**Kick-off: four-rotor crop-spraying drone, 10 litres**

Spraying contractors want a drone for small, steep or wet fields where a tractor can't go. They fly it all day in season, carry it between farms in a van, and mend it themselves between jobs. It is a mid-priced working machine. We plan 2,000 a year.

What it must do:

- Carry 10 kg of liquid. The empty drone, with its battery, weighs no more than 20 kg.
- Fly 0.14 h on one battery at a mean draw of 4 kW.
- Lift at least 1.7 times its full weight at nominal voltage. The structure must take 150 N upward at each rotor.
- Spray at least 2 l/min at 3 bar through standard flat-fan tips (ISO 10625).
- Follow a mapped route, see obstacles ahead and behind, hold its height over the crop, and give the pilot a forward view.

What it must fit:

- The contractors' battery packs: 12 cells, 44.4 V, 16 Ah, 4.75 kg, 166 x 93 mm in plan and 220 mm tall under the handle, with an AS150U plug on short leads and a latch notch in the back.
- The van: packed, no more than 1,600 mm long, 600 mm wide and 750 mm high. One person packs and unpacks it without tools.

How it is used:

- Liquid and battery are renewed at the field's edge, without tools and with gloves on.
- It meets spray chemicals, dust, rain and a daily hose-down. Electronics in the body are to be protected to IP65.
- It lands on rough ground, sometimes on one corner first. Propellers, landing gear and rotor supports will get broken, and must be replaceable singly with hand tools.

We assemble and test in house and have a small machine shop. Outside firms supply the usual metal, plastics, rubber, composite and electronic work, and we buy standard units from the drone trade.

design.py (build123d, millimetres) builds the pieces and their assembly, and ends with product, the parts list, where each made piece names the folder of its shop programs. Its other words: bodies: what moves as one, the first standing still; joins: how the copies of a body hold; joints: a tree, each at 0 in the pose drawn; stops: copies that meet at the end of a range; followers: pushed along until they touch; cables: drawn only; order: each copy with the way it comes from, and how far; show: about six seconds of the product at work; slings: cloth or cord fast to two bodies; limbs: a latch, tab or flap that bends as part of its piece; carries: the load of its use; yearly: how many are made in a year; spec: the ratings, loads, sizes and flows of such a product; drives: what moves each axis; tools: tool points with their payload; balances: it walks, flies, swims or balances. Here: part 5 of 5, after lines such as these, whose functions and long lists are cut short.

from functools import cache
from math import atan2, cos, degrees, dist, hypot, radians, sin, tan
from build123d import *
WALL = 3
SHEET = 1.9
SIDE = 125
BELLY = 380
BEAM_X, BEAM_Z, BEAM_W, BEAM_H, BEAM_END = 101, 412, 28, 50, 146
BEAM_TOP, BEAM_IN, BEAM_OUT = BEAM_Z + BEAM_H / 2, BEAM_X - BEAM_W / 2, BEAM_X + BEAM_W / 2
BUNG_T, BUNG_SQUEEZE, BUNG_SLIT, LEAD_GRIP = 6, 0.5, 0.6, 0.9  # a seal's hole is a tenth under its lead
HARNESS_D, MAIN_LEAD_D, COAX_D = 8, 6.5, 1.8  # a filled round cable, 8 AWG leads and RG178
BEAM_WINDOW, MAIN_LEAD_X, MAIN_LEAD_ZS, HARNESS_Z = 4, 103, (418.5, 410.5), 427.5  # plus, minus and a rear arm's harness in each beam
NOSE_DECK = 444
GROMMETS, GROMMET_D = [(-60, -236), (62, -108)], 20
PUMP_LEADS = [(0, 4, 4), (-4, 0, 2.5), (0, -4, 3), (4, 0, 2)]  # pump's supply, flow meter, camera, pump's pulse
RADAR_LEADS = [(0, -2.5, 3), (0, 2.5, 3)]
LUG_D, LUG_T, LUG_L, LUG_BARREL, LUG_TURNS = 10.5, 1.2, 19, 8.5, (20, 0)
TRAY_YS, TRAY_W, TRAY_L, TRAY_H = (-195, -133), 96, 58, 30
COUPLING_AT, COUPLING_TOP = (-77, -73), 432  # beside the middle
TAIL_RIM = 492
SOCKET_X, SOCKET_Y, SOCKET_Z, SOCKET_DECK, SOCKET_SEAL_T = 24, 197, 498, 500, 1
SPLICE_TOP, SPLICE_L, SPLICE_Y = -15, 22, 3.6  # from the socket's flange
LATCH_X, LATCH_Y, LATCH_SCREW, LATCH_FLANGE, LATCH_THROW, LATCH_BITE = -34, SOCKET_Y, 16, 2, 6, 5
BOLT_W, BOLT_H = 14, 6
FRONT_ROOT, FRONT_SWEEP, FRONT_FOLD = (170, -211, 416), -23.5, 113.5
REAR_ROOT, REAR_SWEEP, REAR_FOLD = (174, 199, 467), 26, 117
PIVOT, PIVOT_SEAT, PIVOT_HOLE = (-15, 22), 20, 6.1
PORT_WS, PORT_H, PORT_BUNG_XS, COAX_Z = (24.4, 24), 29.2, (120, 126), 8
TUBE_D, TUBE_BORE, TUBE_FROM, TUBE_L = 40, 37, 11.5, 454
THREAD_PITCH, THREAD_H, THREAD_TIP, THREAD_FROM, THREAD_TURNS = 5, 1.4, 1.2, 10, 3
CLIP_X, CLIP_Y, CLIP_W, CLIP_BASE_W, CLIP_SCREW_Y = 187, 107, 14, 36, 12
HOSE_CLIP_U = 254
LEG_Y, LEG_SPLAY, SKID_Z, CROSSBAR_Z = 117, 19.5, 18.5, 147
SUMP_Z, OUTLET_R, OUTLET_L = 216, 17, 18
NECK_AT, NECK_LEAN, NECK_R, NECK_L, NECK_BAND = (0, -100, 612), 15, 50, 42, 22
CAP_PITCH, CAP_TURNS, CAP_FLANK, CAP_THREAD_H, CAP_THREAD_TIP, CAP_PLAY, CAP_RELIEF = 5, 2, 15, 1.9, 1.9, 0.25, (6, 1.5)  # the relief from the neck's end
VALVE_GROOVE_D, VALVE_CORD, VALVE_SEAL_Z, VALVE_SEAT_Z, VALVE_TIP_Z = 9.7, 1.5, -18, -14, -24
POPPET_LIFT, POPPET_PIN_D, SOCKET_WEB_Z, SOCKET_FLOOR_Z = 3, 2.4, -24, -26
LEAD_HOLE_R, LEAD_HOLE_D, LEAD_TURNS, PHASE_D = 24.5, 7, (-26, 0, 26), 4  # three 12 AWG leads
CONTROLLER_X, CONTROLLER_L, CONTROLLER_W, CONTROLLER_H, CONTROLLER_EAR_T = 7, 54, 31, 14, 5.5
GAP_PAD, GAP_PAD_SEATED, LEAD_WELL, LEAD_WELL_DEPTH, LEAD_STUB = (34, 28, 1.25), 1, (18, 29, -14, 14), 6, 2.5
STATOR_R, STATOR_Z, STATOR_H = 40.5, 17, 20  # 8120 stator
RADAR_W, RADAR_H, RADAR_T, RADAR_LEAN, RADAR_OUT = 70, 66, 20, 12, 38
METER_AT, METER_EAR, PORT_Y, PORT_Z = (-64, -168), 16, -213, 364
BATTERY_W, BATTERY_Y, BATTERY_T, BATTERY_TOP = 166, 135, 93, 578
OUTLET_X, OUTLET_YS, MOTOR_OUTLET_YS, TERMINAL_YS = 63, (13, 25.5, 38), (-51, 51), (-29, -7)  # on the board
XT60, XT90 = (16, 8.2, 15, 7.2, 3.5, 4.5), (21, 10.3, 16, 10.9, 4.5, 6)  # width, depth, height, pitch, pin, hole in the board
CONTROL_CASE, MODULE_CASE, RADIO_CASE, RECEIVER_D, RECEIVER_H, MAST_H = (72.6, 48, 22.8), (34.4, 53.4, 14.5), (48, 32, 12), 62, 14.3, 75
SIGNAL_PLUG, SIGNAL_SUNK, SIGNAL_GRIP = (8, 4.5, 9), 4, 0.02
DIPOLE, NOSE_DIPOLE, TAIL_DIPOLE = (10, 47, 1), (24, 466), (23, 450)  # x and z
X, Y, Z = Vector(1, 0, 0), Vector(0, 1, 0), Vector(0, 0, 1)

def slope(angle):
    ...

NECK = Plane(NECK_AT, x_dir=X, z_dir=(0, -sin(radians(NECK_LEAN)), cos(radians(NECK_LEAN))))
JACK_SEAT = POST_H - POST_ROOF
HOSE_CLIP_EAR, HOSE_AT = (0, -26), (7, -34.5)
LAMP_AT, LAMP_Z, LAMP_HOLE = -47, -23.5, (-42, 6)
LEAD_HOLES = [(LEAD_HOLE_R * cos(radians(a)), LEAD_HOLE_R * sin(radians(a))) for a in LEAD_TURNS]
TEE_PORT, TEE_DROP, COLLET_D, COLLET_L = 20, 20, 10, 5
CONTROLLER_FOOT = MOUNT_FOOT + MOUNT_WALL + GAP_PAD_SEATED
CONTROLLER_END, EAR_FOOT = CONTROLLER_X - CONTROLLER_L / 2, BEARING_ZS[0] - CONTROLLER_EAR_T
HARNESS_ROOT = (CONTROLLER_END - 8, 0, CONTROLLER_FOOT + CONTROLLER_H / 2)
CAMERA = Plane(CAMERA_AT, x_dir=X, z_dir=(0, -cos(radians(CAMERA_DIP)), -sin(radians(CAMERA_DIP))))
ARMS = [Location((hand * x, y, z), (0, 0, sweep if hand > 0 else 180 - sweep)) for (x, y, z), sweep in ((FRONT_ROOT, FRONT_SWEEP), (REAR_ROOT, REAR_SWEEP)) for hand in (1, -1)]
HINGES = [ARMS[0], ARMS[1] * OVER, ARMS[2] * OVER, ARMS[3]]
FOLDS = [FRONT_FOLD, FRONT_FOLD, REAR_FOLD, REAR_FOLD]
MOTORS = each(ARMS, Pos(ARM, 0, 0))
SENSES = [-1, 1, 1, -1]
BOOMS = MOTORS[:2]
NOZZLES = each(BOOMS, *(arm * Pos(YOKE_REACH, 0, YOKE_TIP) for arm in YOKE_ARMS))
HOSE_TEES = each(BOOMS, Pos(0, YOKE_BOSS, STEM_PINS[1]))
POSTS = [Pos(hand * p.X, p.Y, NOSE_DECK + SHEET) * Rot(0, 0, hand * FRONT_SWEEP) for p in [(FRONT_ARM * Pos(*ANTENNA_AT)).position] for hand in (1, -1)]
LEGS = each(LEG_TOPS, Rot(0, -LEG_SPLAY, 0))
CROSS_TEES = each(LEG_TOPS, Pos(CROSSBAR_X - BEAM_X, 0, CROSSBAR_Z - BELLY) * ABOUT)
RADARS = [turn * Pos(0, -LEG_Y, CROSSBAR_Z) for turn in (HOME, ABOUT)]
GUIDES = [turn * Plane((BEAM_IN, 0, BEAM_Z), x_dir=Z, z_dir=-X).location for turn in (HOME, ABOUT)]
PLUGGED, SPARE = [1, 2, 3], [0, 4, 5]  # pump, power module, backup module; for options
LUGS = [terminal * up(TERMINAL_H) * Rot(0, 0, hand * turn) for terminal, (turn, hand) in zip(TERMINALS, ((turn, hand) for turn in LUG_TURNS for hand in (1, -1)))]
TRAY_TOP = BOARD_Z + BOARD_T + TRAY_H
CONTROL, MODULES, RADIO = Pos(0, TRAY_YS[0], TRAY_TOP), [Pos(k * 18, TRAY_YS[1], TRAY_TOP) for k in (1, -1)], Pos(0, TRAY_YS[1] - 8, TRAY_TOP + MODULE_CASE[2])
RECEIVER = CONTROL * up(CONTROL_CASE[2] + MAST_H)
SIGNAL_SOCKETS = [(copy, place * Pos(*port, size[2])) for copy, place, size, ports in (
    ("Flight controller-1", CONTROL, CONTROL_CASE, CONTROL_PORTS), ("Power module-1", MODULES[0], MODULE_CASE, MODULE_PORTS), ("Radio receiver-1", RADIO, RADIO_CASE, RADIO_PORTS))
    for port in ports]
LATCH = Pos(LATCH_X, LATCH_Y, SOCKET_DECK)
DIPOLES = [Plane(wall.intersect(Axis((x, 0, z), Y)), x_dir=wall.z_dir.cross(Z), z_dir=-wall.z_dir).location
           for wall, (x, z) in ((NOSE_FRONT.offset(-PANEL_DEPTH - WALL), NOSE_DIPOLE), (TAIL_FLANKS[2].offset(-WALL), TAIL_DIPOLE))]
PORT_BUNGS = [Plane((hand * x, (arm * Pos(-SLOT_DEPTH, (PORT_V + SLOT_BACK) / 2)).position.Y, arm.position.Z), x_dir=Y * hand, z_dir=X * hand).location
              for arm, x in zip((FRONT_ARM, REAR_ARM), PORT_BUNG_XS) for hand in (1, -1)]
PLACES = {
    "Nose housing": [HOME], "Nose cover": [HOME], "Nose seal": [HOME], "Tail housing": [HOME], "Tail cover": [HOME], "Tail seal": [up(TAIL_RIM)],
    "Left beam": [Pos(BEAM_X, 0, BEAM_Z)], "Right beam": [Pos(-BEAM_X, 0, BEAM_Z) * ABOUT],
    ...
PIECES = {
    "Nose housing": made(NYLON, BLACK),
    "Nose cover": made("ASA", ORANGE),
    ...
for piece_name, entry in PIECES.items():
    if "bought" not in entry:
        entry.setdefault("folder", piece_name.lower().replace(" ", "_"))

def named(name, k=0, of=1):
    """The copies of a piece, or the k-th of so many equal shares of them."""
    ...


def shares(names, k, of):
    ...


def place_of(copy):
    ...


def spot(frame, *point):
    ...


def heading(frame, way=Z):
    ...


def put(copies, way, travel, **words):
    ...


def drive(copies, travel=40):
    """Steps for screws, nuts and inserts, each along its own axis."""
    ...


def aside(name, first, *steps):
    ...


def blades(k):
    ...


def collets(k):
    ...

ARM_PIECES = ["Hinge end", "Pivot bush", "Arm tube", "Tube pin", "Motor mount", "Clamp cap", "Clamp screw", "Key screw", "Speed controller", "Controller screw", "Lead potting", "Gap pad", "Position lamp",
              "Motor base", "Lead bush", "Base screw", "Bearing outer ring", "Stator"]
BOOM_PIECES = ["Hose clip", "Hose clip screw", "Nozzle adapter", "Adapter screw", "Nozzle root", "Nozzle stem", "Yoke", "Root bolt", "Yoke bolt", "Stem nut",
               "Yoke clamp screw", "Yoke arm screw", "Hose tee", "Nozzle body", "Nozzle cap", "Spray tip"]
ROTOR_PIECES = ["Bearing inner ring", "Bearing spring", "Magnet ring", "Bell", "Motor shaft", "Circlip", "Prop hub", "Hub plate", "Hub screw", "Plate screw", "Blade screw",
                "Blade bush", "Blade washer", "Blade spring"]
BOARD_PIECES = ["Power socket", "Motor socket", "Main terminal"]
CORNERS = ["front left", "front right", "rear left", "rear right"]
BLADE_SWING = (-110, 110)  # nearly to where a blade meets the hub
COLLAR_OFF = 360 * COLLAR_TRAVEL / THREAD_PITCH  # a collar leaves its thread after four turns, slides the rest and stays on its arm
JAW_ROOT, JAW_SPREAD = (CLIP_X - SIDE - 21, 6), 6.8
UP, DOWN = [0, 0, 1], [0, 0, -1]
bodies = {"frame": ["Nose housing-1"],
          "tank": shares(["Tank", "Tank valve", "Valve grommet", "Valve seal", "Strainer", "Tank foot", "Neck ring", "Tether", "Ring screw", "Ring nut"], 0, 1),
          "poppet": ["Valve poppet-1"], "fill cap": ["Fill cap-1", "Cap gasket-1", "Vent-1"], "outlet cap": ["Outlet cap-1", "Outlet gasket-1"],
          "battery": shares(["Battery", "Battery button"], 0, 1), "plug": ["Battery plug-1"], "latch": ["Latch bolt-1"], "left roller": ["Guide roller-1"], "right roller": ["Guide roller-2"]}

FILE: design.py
joints = [
    {"name": "tank", "type": "slide", "on": "frame", "moves": "tank", "at": [0, 0, BEAM_TOP], "axis": UP, "range": [0, 300], "comes_out": True},
    {"name": "poppet", "type": "slide", "on": "tank", "moves": "poppet", "at": [*COUPLING_AT, BEAM_TOP + VALVE_SEAT_Z], "axis": UP, "range": [-POPPET_LIFT, POPPET_LIFT]},
    {"name": "battery", "type": "slide", "on": "frame", "moves": "battery", "at": [0, BATTERY_Y, TAIL_RIM], "axis": UP, "range": [0, 250], "comes_out": True,
     "after": {"plug": 30, "latch": LATCH_THROW}, "holds_by": "hand"},  # only while it is lifted: seated, it stands on its pads and the latch keeps it down
    {"name": "latch", "type": "slide", "on": "frame", "moves": "latch", "at": spot(LATCH, 0, 0, LATCH_FLANGE + BOLT_H / 2), "axis": [0, 1, 0], "range": [0, LATCH_THROW]},
    {"name": "plug", "type": "slide", "on": "frame", "moves": "plug", "at": [SOCKET_X, SOCKET_Y, SOCKET_Z], "axis": UP, "range": [0, 250], "comes_out": True},
    {"name": "fill cap", "type": "screw", "on": "tank", "moves": "fill cap", "at": list(NECK_AT), "axis": heading(NECK.location), "pitch": CAP_PITCH, "range": [0, 1440], "comes_out": True},
    {"name": "outlet cap", "type": "screw", "on": "tank", "moves": "outlet cap", "at": [0, 0, SUMP_Z], "axis": DOWN, "pitch": CAP_PITCH, "range": [0, 1440], "comes_out": True},
    *({"name": name, "type": "hinge", "on": "frame", "moves": name, "at": spot(place, 0, 0, 0), "axis": [0, 1, 0]} for name, place in zip(("left roller", "right roller"), PLACES["Guide roller"]))]
stops = [{"joint": "tank", "at": 0, "between": ["Tank-1", "Left beam-1"]}, {"joint": "battery", "at": 0, "between": ["Battery-1", "Battery pad-1"]},
         *({"joint": "latch", "at": at, "between": ["Latch bolt-1", "Latch case-1"]} for at in (0, LATCH_THROW)),
         {"joint": "plug", "at": 0, "between": ["Battery plug-1", "Battery socket-1"]},
         *({"joint": "poppet", "at": at, "between": ["Valve poppet-1", "Tank valve-1"]} for at in (-POPPET_LIFT, POPPET_LIFT))]
joins = [
    *([insert, "Nose housing-1" if place_of(insert).position.Y < 0 else "Tail housing-1", "press"] for insert in shares(["Cover insert", "Post insert"], 0, 1)),  # knurled and set hot
    *([bung, "Nose housing-1" if place_of(bung).position.Y < 0 else "Tail housing-1", "press"] for bung in shares(["Front bung", "Rear bung"], 0, 1)),
    *([copy, "Nose housing-1" if place_of(copy).position.Y < 0 else "Tail housing-1", "glue"] for copy in shares(["Beam gasket", "Radio antenna"], 0, 1)),  # self-adhesive
    *([copy, "Nose housing-1", "snap"] for copy in ("Pump grommet-1", "Radar grommet-1", "Breather-1")), ["Socket seal-1", "Tail cover-1", "glue"],
    ["Nose seal-1", "Nose housing-1", "glue"], ["Tail seal-1", "Tail housing-1", "glue"], *([copy, "Battery floor-1", "glue"] for copy in named("Battery pad")),  # self-adhesive
    *([bush, f"Motor base-{k + 1}", "snap"] for k in range(4) for bush in named("Lead bush", k, 4)),
    *([f"Skid sleeve-{n + 1}", f"Skid-{n // 2 + 1}", "press"] for n in range(4)),
    *([f"{fitting}-{n + 1}", tube, "clamp"] for n in range(4) for fitting, tube in (("Leg socket", f"Leg-{n + 1}"), ("Skid tee", f"Leg-{n + 1}"), ("Crossbar tee face", f"Crossbar-{n // 2 + 1}"))),
    *([f"Radar saddle-{n + 1}", f"Crossbar-{n // 2 + 1}", "clamp"] for n in range(4)),
    *([copy, "Power board-1", "solder"] for copy in shares(BOARD_PIECES, 0, 1)),
    *([copy, "Battery socket-1", "solder"] for copy in named("Main splice")),
    *([f"Socket cap-{n + 1}", f"Power socket-{k + 1}", "press"] for n, k in enumerate(SPARE)),
    ["Cap gasket-1", "Fill cap-1", "snap"], ["Outlet gasket-1", "Outlet cap-1", "snap"],
    *([f"Motor plug-{n}", f"Motor socket-{n}", "press"] for n in range(1, 5)),
    *([f"Power plug-{n + 1}", f"Power socket-{k + 1}", "press"] for n, k in enumerate(PLUGGED)),  # held by their sprung contacts and pulled by hand
    *([f"Signal plug-{n + 1}", holder, "press"] for n, (holder, _) in enumerate(SIGNAL_SOCKETS)),  # latched
    ["Flight controller-1", "Control tray-1", "glue"], ["Receiver mast-1", "Flight controller-1", "glue"], ["Satellite receiver-1", "Receiver mast-1", "glue"],
    ["Radio receiver-1", "Power module-1", "glue"],  # foam tape
    *([copy, "Control tray-2", "glue"] for copy in named("Power module")),  # foam tape
    *([copy, "Camera-1", "glue"] for copy in shares(["Camera lens", "Camera lamp"], 0, 1)),  # the camera comes with them fitted
    *([copy, "Battery-1", "press"] for copy in named("Battery button")),  # the battery comes with them fitted
    *([copy, "Tank-1", "snap"] for copy in named("Tank foot")),
    ["Valve grommet-1", "Tank-1", "snap"], ["Tank valve-1", "Valve grommet-1", "snap"], ["Valve seal-1", "Tank valve-1", "snap"], ["Strainer-1", "Tank-1", "snap"],
    ["Neck ring-1", "Tank-1", "snap"], ["Vent-1", "Fill cap-1", "snap"], *([f"Nozzle body-{n + 1}", f"Yoke-{n // 2 + 1}", "snap"] for n in range(4)),
    *([f"Nozzle cap-{n}", f"Nozzle body-{n}", "press"] for n in range(1, 5)),  # a quarter-turn bayonet with a seal of its own
    *([copy, holder, "press"] for k, holder in enumerate(("Hose tee-1", "Hose tee-2", "Pump-1")) for copy in collets(k))]  # the fittings come with them captive
drives, limbs = [], []
for k, corner in enumerate(CORNERS):
    n = k + 1
    bodies |= {f"{corner} arm": shares(ARM_PIECES, k, 4) + (shares(BOOM_PIECES, k, 2) + collets(k) if k < 2 else []),
               f"{corner} collar": [f"Lock collar-{n}"], f"{corner} rotor": shares(ROTOR_PIECES, k, 4)}
    ready = {f"{corner} collar": COLLAR_OFF, f"{corner} blade 1": -90, f"{corner} blade 2": 90}
    ready[f"{corner} jaw"] = JAW_SPREAD  # the arm itself springs its clip's jaw aside as it goes in and out
    if k < 2:  # the rear arm of that side folds first
        rear = CORNERS[k + 2]
        ready |= {f"{rear} collar": COLLAR_OFF, f"{rear} blade 1": -90, f"{rear} blade 2": 90, f"{rear} fold": REAR_FOLD}
    clip = ["Left rear clip-1", "Right rear clip-1", "Front clip-1", "Front clip-2"][k]
    joints += [
        {"name": f"{corner} fold", "type": "hinge", "on": "frame", "moves": f"{corner} arm", "at": spot(HINGES[k], *PIVOT, 0), "axis": heading(HINGES[k]), "range": [0, FOLDS[k]],
         "after": ready, "holds_by": [f"Lock collar-{n}", f"Root socket-{n}"]},
        {"name": f"{corner} collar", "type": "screw", "on": f"{corner} arm", "moves": f"{corner} collar", "at": spot(ARMS[k], 0, 0, 0), "axis": heading(ARMS[k], X),
         "pitch": THREAD_PITCH, "range": [0, COLLAR_OFF], "comes_out": True},
        {"name": f"{corner} rotor", "type": "hinge", "on": f"{corner} arm", "moves": f"{corner} rotor", "at": spot(MOTORS[k], 0, 0, STATOR_Z), "axis": [0, 0, SENSES[k]]}]
    for b, blade in enumerate(blades(k)):
        bodies[f"{corner} blade {b + 1}"] = [blade]
        joints.append({"name": f"{corner} blade {b + 1}", "type": "hinge", "on": f"{corner} rotor", "moves": f"{corner} blade {b + 1}", "at": spot(place_of(blade), 0, 0, 0), "axis": UP,
                       "range": sorted(SENSES[k] * angle for angle in BLADE_SWING), "holds_by": [named("Blade washer", k, 4)[b + 2], blade]})
    stops += [{"joint": f"{corner} fold", "at": 0, "between": [f"Hinge end-{n}", f"Root socket-{n}"]}, {"joint": f"{corner} fold", "at": FOLDS[k], "between": [f"Arm tube-{n}", clip]}]
    side = -1 if k < 2 else 1
    low, high = sorted((side * JAW_ROOT[1], side * 30))
    limbs.append({"name": f"{corner} jaw", "of": clip, "box": [[JAW_ROOT[0] - 5, -CLIP_W, low], [CLIP_X - SIDE + 25, CLIP_W, high]],
                  "at": spot(place_of(clip), JAW_ROOT[0], 0, side * JAW_ROOT[1]), "axis": heading(place_of(clip), Y * -side), "range": [0, JAW_SPREAD]})
    drives.append({"joint": f"{corner} rotor", "by": [f"Stator-{n}", f"Magnet ring-{n}"], "rated": 3.4, "peak": 7.6, "speed": 28800, "brake": False})  # unloaded, on 48 V
    joins += [*([f"{name}-{n}", f"Hinge end-{n}", "press"] for name in ("Pivot bush", "Tube pin")), *([f"{name}-{n}", f"Speed controller-{n}", "glue"] for name in ("Lead potting", "Gap pad")),
              [f"Arm tube-{n}", f"Hinge end-{n}", "glue"], [f"Clamp cap-{n}", f"Arm tube-{n}", "clamp"],
              [f"Position lamp-{n}", f"Motor mount-{n}", "glue"], [f"Stator-{n}", f"Motor base-{n}", "glue"], [f"Magnet ring-{n}", f"Bell-{n}", "glue"], [f"Motor shaft-{n}", f"Bell-{n}", "press"],
              *([ring, f"Motor base-{n}", "press"] for ring in named("Bearing outer ring", k, 4)),
              *([ring, f"Motor shaft-{n}", "press"] for ring in named("Bearing inner ring", k, 4)),  # a push fit between wave washer and circlip
              *([[f"Hose clip-{n}", f"Arm tube-{n}", "clamp"]] if k < 2 else [])]


def gear_steps(e):
    """One end's legs and crossbar, built aside; e is 0 at the nose and 1 at the tail."""
    steps = []
    for k in (2 * e, 2 * e + 1):
        n, tee, along = k + 1, CROSS_TEES[k], heading(LEGS[k])
        steps += [put(f"Crossbar tee back-{n}", heading(tee, Y), 30), put(f"Leg-{n}", heading(tee, -Y), 30), put(f"Crossbar tee face-{n}", heading(tee, -Y), 30),
                  *drive(shares(["Crossbar clamp screw", "Crossbar tee screw"], k, 4)), put(f"Leg socket-{n}", along, 70), *drive([f"Leg key screw-{n}"]),
                  *drive(named("Leg clamp screw", k, 4)), put(f"Skid tee-{n}", [-v for v in along], 50), *drive(named("Skid screw", k, 4)[1:])]
    return [aside(f"legs {e + 1}", f"Crossbar-{e + 1}", *steps), put(f"@legs {e + 1}", DOWN, 60), *drive(named("Leg limiter", e, 2), 20), *drive(named("Leg screw", e, 2))]


def arm_steps(k):
    """The motor's shaft goes through the upper bearing while a tube backs that inner ring from below. The lower bearing follows, pressed on both rings at once,
    with the base screwed to the fixture and the shaft's head on an anvil."""
    n, out = k + 1, heading(ARMS[k], X)
    (lower, upper), (lower_in, upper_in), washers = named("Bearing outer ring", k, 4), named("Bearing inner ring", k, 4), named("Blade washer", k, 4)
    return [put(f"Root socket-{n}", out, 50), *(drive(named("Root washer", k - 2, 2)) if k >= 2 else []), *drive(named("Root screw", k, 4)),
            aside(f"hinge {n}", f"Hinge end-{n}", put(f"Pivot bush-{n}", UP, 40)), put(f"@hinge {n}", out, 90), put([f"Pivot washer-{n}", f"Pivot seal-{n}"], UP, 30),
            *drive([f"Pivot bolt-{n}"], 70), *drive([f"Pivot nut-{n}"]),
            put(f"Arm tube-{n}", out, 60), *drive([f"Tube pin-{n}"], 10), put(f"Lock collar-{n}", out, TUBE_L + 20, lead=THREAD_PITCH, at=spot(ARMS[k], 0, 0, 0)),
            *([put(f"Hose clip-{n}", out, 230), *drive([f"Hose clip screw-{n}"])] if k < 2 else []),
            aside(f"drive {n}", f"Motor mount-{n}",
                  aside(f"motor {n}", f"Motor base-{n}", put(named("Lead bush", k, 4), UP, 15), put([upper, upper_in], UP, 20), put(f"Stator-{n}", UP, 40), put(f"Bearing spring-{n}", UP, 15),
                        aside(f"bell {n}", f"Bell-{n}", put(f"Motor shaft-{n}", UP, 60), put(f"Magnet ring-{n}", DOWN, 50)), put(f"@bell {n}", UP, 60),
                        put([lower, lower_in], DOWN, 20), put(f"Circlip-{n}", DOWN, 10),
                        put(f"Speed controller-{n}", DOWN, 30), *drive(named("Controller screw", k, 4)), {"put": [f"Lead potting-{n}"], "in_place": "poured"}, put(f"Gap pad-{n}", DOWN, 10)),
                  put(f"@motor {n}", UP, 40), *drive(named("Base screw", k, 4)), put(f"Position lamp-{n}", DOWN, 20)),
            {"put": [f"@drive {n}"], "path": [[round(60 * v, 3) for v in out]]}, *drive([f"Key screw-{n}"]), put(f"Clamp cap-{n}", UP, 60), *drive(named("Clamp screw", k, 4)),
            put(f"Prop hub-{n}", UP, 20), *drive(named("Hub screw", k, 4)), put(named("Blade bush", k, 4), UP, 20), put(washers[:2], UP, 20), put(blades(k), UP, 30), put(washers[2:], UP, 20),
            put(named("Blade spring", k, 4), UP, 20), put(f"Hub plate-{n}", UP, 20), *drive(shares(["Plate screw", "Blade screw"], k, 4))]


def boom_steps(k):
    n = k + 1
    return [aside(f"boom {n}", f"Nozzle adapter-{n}", put(f"Nozzle root-{n}", UP, 70), put(f"Nozzle stem-{n}", DOWN, 40), put(f"Yoke-{n}", DOWN, 50),
                  aside(f"tee {n}", f"Hose tee-{n}", *drive(collets(k), 20)), put(f"@tee {n}", heading(BOOMS[k], Y), 30),
                  *drive(shares(["Root bolt", "Yoke bolt"], k, 2), 50), *drive(named("Stem nut", k, 2)),
                  *drive(shares(["Yoke clamp screw", "Yoke arm screw"], k, 2), 20),
                  *(put(named(name, k, 2), DOWN, 30) for name in ("Nozzle body", "Spray tip", "Nozzle cap"))),
            put(f"@boom {n}", DOWN, 30), *drive(named("Adapter screw", k, 2), 20)]


def radar_steps(k):
    n = k + 1
    return [aside(f"radar {n}", f"Radar bracket-{n}", *drive([f"Obstacle radar-{n}"]), *drive(named("Radar screw", k, 2))),
            put(named("Radar saddle", k, 2), UP, 25), {"put": [f"@radar {n}"], "path": [[0, 0, -5], [100 * v for v in heading(RADARS[k], -Y)]]}, *drive(shares(["Saddle screw", "Bracket screw"], k, 2))]


def inserts(way):
    return [copy for copy in shares(["Cover insert", "Post insert"], 0, 1) if place_of(copy).position.Y * way > 0]


def bung_step(k):
    """It is opened over the leads in the bay and pushed out along them into the port."""
    return {"put": [shares(["Front bung", "Rear bung"], 0, 1)[k]], "path": [[-26 * v for v in heading(PORT_BUNGS[k])], [0, 0, 110]]}


# Every machine screw that has no lock nut goes in with medium threadlocker, which also seals its thread; the terminal screws go in dry. All leads come with their
# plugs or lugs on, and nothing is soldered in the airframe. Ports and beams stay open until their leads are in:
#   each drive is finished and run on the bench; a cord draws its harness, plug first, through tube, hinge end and port, at the rear on through the beam;
#   a post's coaxial lead drops into the open port and is picked up from the bay; then the bungs go in;
#   the main loom (socket, splices, four leads, lugs) is made on the bench, drawn through the beams and bolted to the board from above;
#   the belly's grommets go over their leads last.
order = [
    {"put": ["Nose housing-1"]}, put(inserts(-1), UP, 80), put("Breather-1", DOWN, 10), *drive(["Radio antenna-1"], 20),
    put(named("Beam gasket", 0, 2), [0, 1, 0], 70), put("Tank socket-1", [0, 1, 0], 30), *drive(named("Tank socket screw")),
    *(step for k, beam in enumerate(("Left beam-1", "Right beam-1")) for step in (
        aside(f"beam {k + 1}", beam, *drive([f"Tank guide-{k + 1}"]), *drive(named("Guide screw", k, 2)), put(f"Guide roller-{k + 1}", heading(GUIDES[k]), 20),
              *drive([f"Roller bolt-{k + 1}", f"Roller nut-{k + 1}"])),
        put(f"@beam {k + 1}", [0, 1, 0], 70))),
    aside("tail", "Tail housing-1", put(inserts(1), UP, 20), put(named("Beam gasket", 1, 2), [0, -1, 0], 70), *drive(["Radio antenna-2"], 20),
          put("Divider-1", [0, -1, 0], 20), *drive(named("Divider screw"))), put("@tail", [0, 1, 0], 70),
    put(["Front clip-1", "Left rear clip-1"], [1, 0, 0], 70), put(["Front clip-2", "Right rear clip-1"], [-1, 0, 0], 70), *drive(shares(["Lower clip screw", "Upper clip screw"], 0, 1), 90),
    aside("floor", "Battery floor-1", put(named("Battery pad"), UP, 40)), put("@floor", DOWN, 40), *gear_steps(0), *gear_steps(1),
    put(named("Skid"), [0, 1, 0], 460), *drive(named("Skid screw")[::2]), *drive(named("Skid clamp screw")),
    put(["Skid sleeve-1", "Skid sleeve-4"], [0, 1, 0], 160), put(["Skid sleeve-2", "Skid sleeve-3"], [0, -1, 0], 160),
    *(step for k in range(4) for step in arm_steps(k)), *boom_steps(0), *boom_steps(1),
    put(named("Shoulder plate"), UP, 80),
    *(step for n in (1, 2) for step in (aside(f"post {n}", f"Antenna post-{n}", put(f"Antenna jack-{n}", DOWN, 60), put(f"Jack nut-{n}", UP, 15)), put(f"@post {n}", UP, 80))),
    *drive(named("Post screw"), 80), *(bung_step(k) for k in range(4)),
    aside("loom", "Battery socket-1", put(named("Main splice"), DOWN, 20)), put("@loom", UP, 60), put("Plug guard-1", UP, 40), *drive(named("Socket screw")),
    aside("board", "Power board-1", put(shares(BOARD_PIECES, 0, 1), UP, 20)), put("@board", UP, 120),
    put(named("Control tray"), UP, 120), *drive(named("Tray screw"), 120), put(named("Main lug"), UP, 100), *drive(named("Terminal screw"), 100),
    put(shares(["Power plug", "Socket cap", "Motor plug"], 0, 1), UP, 100),
    put(["Flight controller-1", *named("Power module")], UP, 90), put(["Receiver mast-1", "Radio receiver-1"], UP, 70), put(named("Signal plug"), UP, 70), put("Satellite receiver-1", UP, 30),
    aside("pump", "Pump-1", *drive(collets(2), 20)), put("@pump", DOWN, 60), *drive(named("Pump screw"), 60), put("Flow meter-1", DOWN, 40), *drive(named("Meter screw")),
    aside("camera", "Camera-1", *drive(shares(["Camera lens", "Camera lamp"], 0, 1), 10)), put("@camera", DOWN, 50), *drive(named("Camera screw")),
    *radar_steps(0), put("Height radar-1", DOWN, 30), *drive(named("Height radar screw"), 90), *radar_steps(1),
    put(["Pump grommet-1", "Radar grommet-1"], DOWN, 10),
    put(["Nose seal-1", "Tail seal-1"], UP, 110), put("Nose cover-1", UP, 110),
    aside("tail cover", "Tail cover-1", put("Socket seal-1", DOWN, 20)), put("@tail cover", UP, 110),
    *drive(shares(["Cover washer", "Rim washer"], 0, 1), 110), *drive(shares(["Cover screw", "Rim screw"], 0, 1), 110),
    put(named("Latch seal"), UP, 40), put(["Latch case-1", "Latch bolt-1"], UP, 40), *drive(named("Latch washer")), *drive(named("Latch screw")),
    put(named("Antenna seal"), UP, 100), put(named("Antenna"), UP, 100),
    aside("tank", "Tank-1", put("Valve grommet-1", DOWN, 10), put(["Tank valve-1", "Valve poppet-1"], DOWN, 30), put("Strainer-1", DOWN, 60), put("Valve seal-1", DOWN, 15),
          put(named("Tank foot", 0, 2), [1, 0, 0], 30), put(named("Tank foot", 1, 2), [-1, 0, 0], 30), put("Neck ring-1", heading(NECK.location), 50),
          aside("outlet cap", "Outlet cap-1", put("Outlet gasket-1", UP, 25)), put("@outlet cap", DOWN, 24, lead=CAP_PITCH, at=[0, 0, SUMP_Z]),
          aside("fill cap", "Fill cap-1", put("Cap gasket-1", heading(NECK.location, -Z), 25)), put("@fill cap", heading(NECK.location), 24, lead=CAP_PITCH, at=list(NECK_AT)),
          put("Tether-1", heading(NECK.location), 60), put("Vent-1", heading(NECK.location), 20), *drive(["Ring screw-1", "Ring nut-1"])),
    put("@tank", UP, 420), aside("battery", "Battery-1", *drive(named("Battery button"), 10)), put("@battery", UP, 320, aside={"Latch bolt-1": [0, LATCH_THROW, 0]}),
    put("Battery plug-1", UP, 90)]

def laid(corners):
    """Points and headings along a run whose corners are rounded as widely as their legs allow."""
    points = [Vector(*corner) for corner in corners]
    legs = [b - a for a, b in zip(points, points[1:])]
    shares = [0, *(slope(a.get_angle(b) / 2) for a, b in zip(legs, legs[1:])), 0]
    stations = [(points[0], legs[0].normalized())]
    for k, share in enumerate(shares[1:-1], 1):
        before, after = legs[k - 1].normalized(), legs[k].normalized()
        radius = min(legs[k - 1].length / (shares[k - 1] + share), legs[k].length / (share + shares[k + 1])) if share > 0.005 else 0
        crown = [(points[k] + (after - before).normalized() * radius * (hypot(1, share) - 1), (before + after).normalized())] if share > 0.5 else []
        stations += [(points[k] - before * radius * share, before), *crown, (points[k] + after * radius * share, after)]
    stations.append((points[-1], legs[-1].normalized()))
    return [stations[0], *(here for here, onward in zip(stations[1:], stations[2:]) if min((here[0] - other[0]).length for other in (onward, stations[0])) > 2), stations[-1]]


def cable(d, finish, *runs):
    """runs: a body's name, then the corners that it carries; from one run to the next the cable hangs free."""
    return {"d": d, "finish": finish, "through": [[body, [round(v, 2) for v in point], [round(v, 3) for v in way]] for body, *corners in runs for point, way in laid(corners)]}


def mirrored(points, hand):
    return [(hand * x, y, z) for x, y, z in points]


def down_to(plug, height, z, x=0):
    """The last corner of a lead, at height z over its plug, and its end."""
    end = spot(plug, x, 0, height)
    return [(*end[:2], z), end]


def signal_port(n, z):
    return down_to(SIGNAL_SOCKETS[n][1], SIGNAL_PLUG[2] - SIGNAL_SUNK, z)


def beam_run(x, z, end=BEAM_END + WALL + 2):
    return [(x, y, z) for y in (end, -end)]


def through_bung(k, z=0):
    """Inward through the bung of an arm's port."""
    return [spot(PORT_BUNGS[k], 0, z, depth) for depth in (BUNG_T, 0)]


def main_lead(hand, pole):
    """From a splice to a lug. Plus (1) and minus (-1) run close together through each beam, so that their fields cancel."""
    upper = pole == hand
    z, lug = MAIN_LEAD_ZS[not upper], LUGS[2 * upper + (hand < 0)]
    drop = [spot(PLACES["Main splice"][pole < 0], 0, hand * SPLICE_Y, h - SPLICE_L) for h in (10, -3)]
    tail = [*drop, (drop[0][0], 206, z + 2), *mirrored([(BEAM_X - 3, 206, z + 2), (MAIN_LEAD_X, 166, z), *beam_run(MAIN_LEAD_X, z, BEAM_END - 16)], hand)]
    reach = (MAIN_LEAD_X - OUTLET_X) / cos(radians(LUG_TURNS[upper]))
    return cable(MAIN_LEAD_D, "red rubber" if pole > 0 else LEAD, ("frame", *tail, *(spot(lug, x, 0, LUG_BARREL / 2 + 0.3) for x in (reach, LUG_L, 10))))


def harness(k):
    """Two 12 AWG leads and the throttle pair in a filled round jacket, potted into the controller, with its plugs at the board. It lies in a loose helix in the tube, which gives 50 mm when the arm folds."""
    hand, side = 1 - 2 * (k % 2), heading(HINGES[k])[2]
    slack = [spot(ARMS[k], 70 + 30 * n, -15 * side * cos(radians(90 * n)), 15 * sin(radians(90 * n))) for n in range(11, -1, -1)]
    on_arm = [*(spot(MOTORS[k] * Pos(HARNESS_ROOT), -out, 0, 0) for out in (0, 48)), *slack, *(spot(HINGES[k], u, -6.5, 0) for u in (36, 8))]
    y = PORT_BUNGS[k].position.Y
    inside = [(102, y, FRONT_ROOT[2]), (76, -186, 452), (74, -160, 468)] if k < 2 else [
        (99, y, REAR_ROOT[2]), (BEAM_X, 176, HARNESS_Z), *beam_run(BEAM_X, HARNESS_Z), (BEAM_X, -177, HARNESS_Z), (BEAM_X, -177, 474)]
    port = [spot(HINGES[k], u, -6.5, 0) for u in (-14, -24)]
    return cable(HARNESS_D, LEAD, (f"{CORNERS[k]} arm", *on_arm), ("frame", *port, *through_bung(k), *mirrored(inside, hand), *down_to(PLACES["Motor plug"][k], XT90[2], 468 if k < 2 else 474)))


def motor_leads(k):
    """Three phases from the stator to the controller's potted well, and the position lamp's lead, which is fed down its hole before the lamp is bonded on."""
    arm, motor, top = f"{CORNERS[k]} arm", MOTORS[k], CONTROLLER_FOOT + CONTROLLER_H
    lamp = [(CONTROLLER_END, LAMP_HOLE[1], top - 1.2), (*LAMP_HOLE, top - 1.2), (*LAMP_HOLE, top - 8), (*LAMP_HOLE, LAMP_Z)]
    return [*(cable(PHASE_D, LEAD, (arm, spot(motor, *p, STATOR_Z), spot(motor, *p, CONTROLLER_FOOT + LEAD_WELL_DEPTH - LEAD_STUB))) for p in LEAD_HOLES), cable(2, LEAD, (arm, *(spot(motor, *p) for p in lamp)))]


def spray_hoses(k):
    """The feed passes under the arm's pivot, so that folding hardly draws on it."""
    arm, tee = f"{CORNERS[k]} arm", HOSE_TEES[k]
    feed = [[(55, PORT_Y - TEE_PORT + 4, PORT_Z), (55, PORT_Y - TEE_PORT - 4, PORT_Z), (55, -264, PORT_Z), (104, -264, PORT_Z), (120, -206, 366), (156, -190, 368)],
            [(55, PORT_Y + TEE_PORT - 4, PORT_Z), (55, PORT_Y + TEE_PORT + 4, PORT_Z), (55, -170, PORT_Z), (55, -98, 342), (-46, -98, 340), (-96, -184, 346), (-132, -188, 364), (-156, -190, 368)]][k]
    along = [spot(ARMS[k], u, HOSE_AT[0], z) for u, z in ((64, -45), (120, -42), (HOSE_CLIP_U - 40, HOSE_AT[1]), (HOSE_CLIP_U, HOSE_AT[1]), (HOSE_CLIP_U + 40, HOSE_AT[1]))]
    down = [spot(BOOMS[k], -90, HOSE_AT[0], -42), spot(tee, 0, 12, 100), spot(tee, 0, 12, 20), spot(tee, 0, 12, -12)]
    branches = [cable(8, HOSE, (arm, *(spot(tee, s * (TEE_PORT + out), 8, -TEE_DROP) for out in (-4, 4, 20)), *(spot(nozzle, 0, 0, z) for z in (58, 24, 14))))
                for s, nozzle in zip((1, -1), NOZZLES[2 * k:])]
    return [cable(8, HOSE, ("frame", *feed), (arm, *along, *down)), *branches]


def gland(k, x):
    return [spot(PLACES["Obstacle radar"][k], x, RADAR_H + h, z) for h, z in ((16, 9), (28, 9), (28, -16))]


def radar_lead(k):
    """From a radar's gland along the crossbar and up the left leg."""
    y = (-LEG_Y, LEG_Y)[k]
    return [*gland(k, -6.4), (26, y, 163), (60, y, 160), (124, y, 160), (152, y, 190), (131, y, 254), (115, y, 300), (99, y, 338)]


def through(grommet, lead, under, over):
    """Up through a grommet, between two corners at those heights."""
    return [(grommet[0] + lead[0], grommet[1] + lead[1], z) for z in (under, BELLY - 1, BELLY + 1, max(over - 14, BELLY + 2), over)]


HOSE, LEAD = "#e8ecee plastic", "black rubber"
NOSE_GROMMET, RADAR_GROMMET = GROMMETS
POWER_PLUGS, RECEIVER_Z = PLACES["Power plug"], RECEIVER.position.Z + RECEIVER_H / 2
# Rails
#   44.4 V (50.4 V full), 70 A in hover, 240 A for a few seconds at full thrust: battery with its own cut-off, AS150U plug (the isolator, 280 A peak), a splice on each
#     pole, a pair of 8 AWG leads through each beam to ring lugs on a pair of 150 A screw terminals, power board. The battery is lifted out and charged on a charger of its own.
#     Each speed controller takes it from an XT90 socket (90 A) by its arm's harness, 60 A at full thrust, and feeds its position lamp. It gives three phases of
#     12 AWG to its stator and limits them to 80 A, which flow only while the rotor gathers speed.
#     The pump (3.4 A, driver built in) takes it from an XT60 socket behind a 7 A fuse, each power module from one behind a 3 A fuse. Three spare sockets are
#     capped, and fused at 7 A.
#   5 V, 3 A, from each power module: flight controller, and through it radio receiver, satellite receiver and flow meter.
#   12 V, 3 A, from the first power module: the three radars with their CAN pair, and through the radio's video link the camera with its lamps.
# Signals, each to a socket of the flight controller: four throttle pairs from the harnesses, pump pulse (the pump stands still without it), flow pulses, radio,
#   satellite receiver, and CAN in the first power module's lead. The heading comes from the two antennas, by coaxial leads; the compass only backs it up.
# There are no brakes or encoders; the radio disarms the motors. It has two dipoles, on coaxial leads, inside the nylon of nose and tail.
cables = [
    *(cable(7, finish, ("battery", (x, 152, BATTERY_TOP + 3), (x, 152, 620), (x, 174.5, 620)), ("plug", (x, SOCKET_Y, 597.5), (x, SOCKET_Y, 572)))
      for x, finish in ((SOCKET_X + 6, "red rubber"), (SOCKET_X - 6, LEAD))),
    *(main_lead(hand, pole) for hand in (1, -1) for pole in (1, -1)),
    *(harness(k) for k in range(4)), *(lead for k in range(4) for lead in motor_leads(k)),
    # throttle pairs, from where they leave the jacket
    *(cable(2, LEAD, ("frame", *down_to(PLACES["Motor plug"][k], XT90[2], z, -7)[::-1], *signal_port(n, z))) for k, n, z in ((0, 2, 492), (1, 8, 492), (2, 1, 484), (3, 7, 478))),
    *(cable(COAX_D, LEAD, ("frame", *(spot(POSTS[k], 0, 0, z) for z in (JACK_SEAT - 12, -SHEET, FRONT_ROOT[2] + COAX_Z - NOSE_DECK - SHEET)),
                           spot(PORT_BUNGS[k], 0, COAX_Z, BUNG_T + 2), *through_bung(k, COAX_Z),
                           *mirrored([(116, PORT_BUNGS[k].position.Y, FRONT_ROOT[2] + COAX_Z), (108, -192, 430), (104, -192, 480), (58, TRAY_YS[0], 510), (48, TRAY_YS[0], RECEIVER_Z), (RECEIVER_D / 2, TRAY_YS[0], RECEIVER_Z)], hand)))
      for k, hand in enumerate((1, -1))),
    cable(3, LEAD, ("frame", spot(RECEIVER, 20, -16, 0), spot(RECEIVER, 20, -16, -20), *signal_port(0, 490))),
    *(cable(3, LEAD, ("frame", *down_to(plug, XT60[2], 458)[::-1], *(spot(module, hand * x, -6, z) for x, z in ((28, 10), (MODULE_CASE[0] / 2, 8)))))
      for plug, module, hand in zip(POWER_PLUGS[1:], MODULES, (1, -1))),
    *(cable(3, LEAD, ("frame", *(spot(module, hand * 11, -20, z) for z in (MODULE_CASE[2], 40)), *signal_port(n, TRAY_TOP + 40))) for module, hand, n in zip(MODULES, (1, -1), (4, 9))),
    cable(3, LEAD, ("frame", *(spot(RADIO, 10, -8, z) for z in (RADIO_CASE[2], 32)), *signal_port(3, RADIO.position.Z + 32))),
    cable(3, LEAD, ("frame", *(spot(RADIO, 0, 4, z) for z in (RADIO_CASE[2], 23)), *signal_port(10, RADIO.position.Z + 23))),
    # the radio's antennas: one looks forward and down from the nose, one aft from behind tank and battery
    cable(COAX_D, LEAD, ("frame", *(spot(RADIO, x, -11, 6) for x in (RADIO_CASE[0] / 2, 44)), (44, -236, 460), *(spot(DIPOLES[0], 0, 0, z) for z in (25, DIPOLE[2])))),
    cable(COAX_D, LEAD, ("frame", *(spot(RADIO, x, -11, 6) for x in (-RADIO_CASE[0] / 2, -44)), (-80, -160, 456), (-90, -164, 432), (-93, -166, 402), *beam_run(-97, 402)[::-1],
                         (-94, 166, 402), (-92, 176, 440), (-88, 203, 498), (-80, 224, 498), (0, 228, 480), *(spot(DIPOLES[1], 0, 0, z) for z in (36, DIPOLE[2])))),
    # pump's supply, flow meter, camera, pump's pulse
    cable(4, LEAD, ("frame", (-26, -232, 362), *through(NOSE_GROMMET, PUMP_LEADS[0], 362, 486), *down_to(POWER_PLUGS[0], XT60[2], 486))),
    cable(2.5, LEAD, ("frame", (METER_AT[0] - 12, METER_AT[1], 370), (-86, METER_AT[1], 370), (-86, -222, 368), *through(NOSE_GROMMET, PUMP_LEADS[1], 368, 508), *signal_port(5, 508))),
    cable(3, LEAD, ("frame", spot(CAMERA.location, -36, -14, -32), (-38, -248, 370), *through(NOSE_GROMMET, PUMP_LEADS[2], 366, 500), *signal_port(13, 500))),
    cable(2, LEAD, ("frame", (-26, -237, 370), *through(NOSE_GROMMET, PUMP_LEADS[3], 370, 490), *signal_port(6, 490))),
    cable(3, LEAD, ("frame", *radar_lead(0), (84, -112, 364), *through(RADAR_GROMMET, RADAR_LEADS[0], 366, 398), (50, -96, 404), (28, -96, 436), (28, -96, 469), *signal_port(12, 469))),
    cable(3, LEAD, ("frame", *radar_lead(1), (99, 88, 368), (101, 66, 382), (101, 40, 384), (101, -40, 384), (100, -64, 382), (92, -84, 368),
                    *through(RADAR_GROMMET, RADAR_LEADS[1], 368, 391), (44, -96, 395), (18, -96, 436), (18, -96, 469), *signal_port(11, 469))),
    cable(3, LEAD, ("frame", (-12, -75, 111.6), (-12, -62, 111.6), (-12, -62, 140), (-6, -104, 166), *gland(0, -9.6)[::-1])),
    # The pick-up tube is fed in at the outlet and out of the valve's grommet, and is pushed on both barbs outside the tank; its loop lets the strainer be drawn out.
    cable(10, HOSE, ("tank", (0, 0, SUMP_Z + 28), (0, 0, 530), (*COUPLING_AT, 530), (*COUPLING_AT, BEAM_TOP + 16))),
    cable(12, HOSE, ("frame", (*COUPLING_AT, COUPLING_TOP - 38), (*COUPLING_AT, 350), (METER_AT[0], -136, PORT_Z), (METER_AT[0], METER_AT[1] + 22, PORT_Z))),
    cable(12, HOSE, ("frame", (METER_AT[0], METER_AT[1] - 22, PORT_Z), (METER_AT[0], PORT_Y + 8, PORT_Z))),
    *spray_hoses(0), *spray_hoses(1)]


def all_corners(joint, value, corners=CORNERS):
    return {f"{corner} {joint}": value for corner in corners}


product = {
    "name": "Agricultural spraying quadcopter, 10 litres", "yearly": 2000, "balances": True,
    "pieces": PIECES, "bodies": bodies, "joins": joins, "joints": joints, "stops": stops, "drives": drives, "limbs": limbs, "cables": cables, "order": order,
    "slings": [["Tether-1", "tank", "fill cap"]],
    "followers": [{"joint": "poppet", "between": ["Valve poppet-1", "Tank socket-1"], "toward": -1}],
    "tools": [{"on": "Tank-1", "at": [0, 0, BEAM_TOP], "payload_kg": 10}],
    "carries": [{"on": ["Tank-1"], "newtons": 100}],
    "show": [{"move": all_corners("rotor", 1440), "seconds": 2.5, "steady": True},
             {"move": all_corners("collar", COLLAR_OFF) | all_corners("blade 1", -90) | all_corners("blade 2", 90) | all_corners("jaw", JAW_SPREAD) | {"latch": LATCH_THROW}, "seconds": 1},
             {"move": all_corners("fold", REAR_FOLD, CORNERS[2:]), "seconds": 1}, {"move": all_corners("fold", FRONT_FOLD, CORNERS[:2]), "seconds": 1},
             {"move": all_corners("jaw", 0) | {"tank": 300, "plug": 250, "battery": 250}, "seconds": 1}],
    "spec": {"size": [None, None, 673], "grams": 17300, "volts": 44.4, "watts": 4000, "ip": 65, "run_hours": 0.14,
             "flows": [{"of": "water", "bar": 0, "in": [*COUPLING_AT, BEAM_TOP + 14], "out": [*COUPLING_AT, COUPLING_TOP - 36], "open": {"tank": 0}, "shut": {"tank": 5}, "bore": 6}],
             "loads": [{"on": f"Motor mount-{k + 1}", "newtons": 150, "way": UP, "at": spot(motor, 0, 0, 0)} for k, motor in enumerate(MOTORS)]},
}
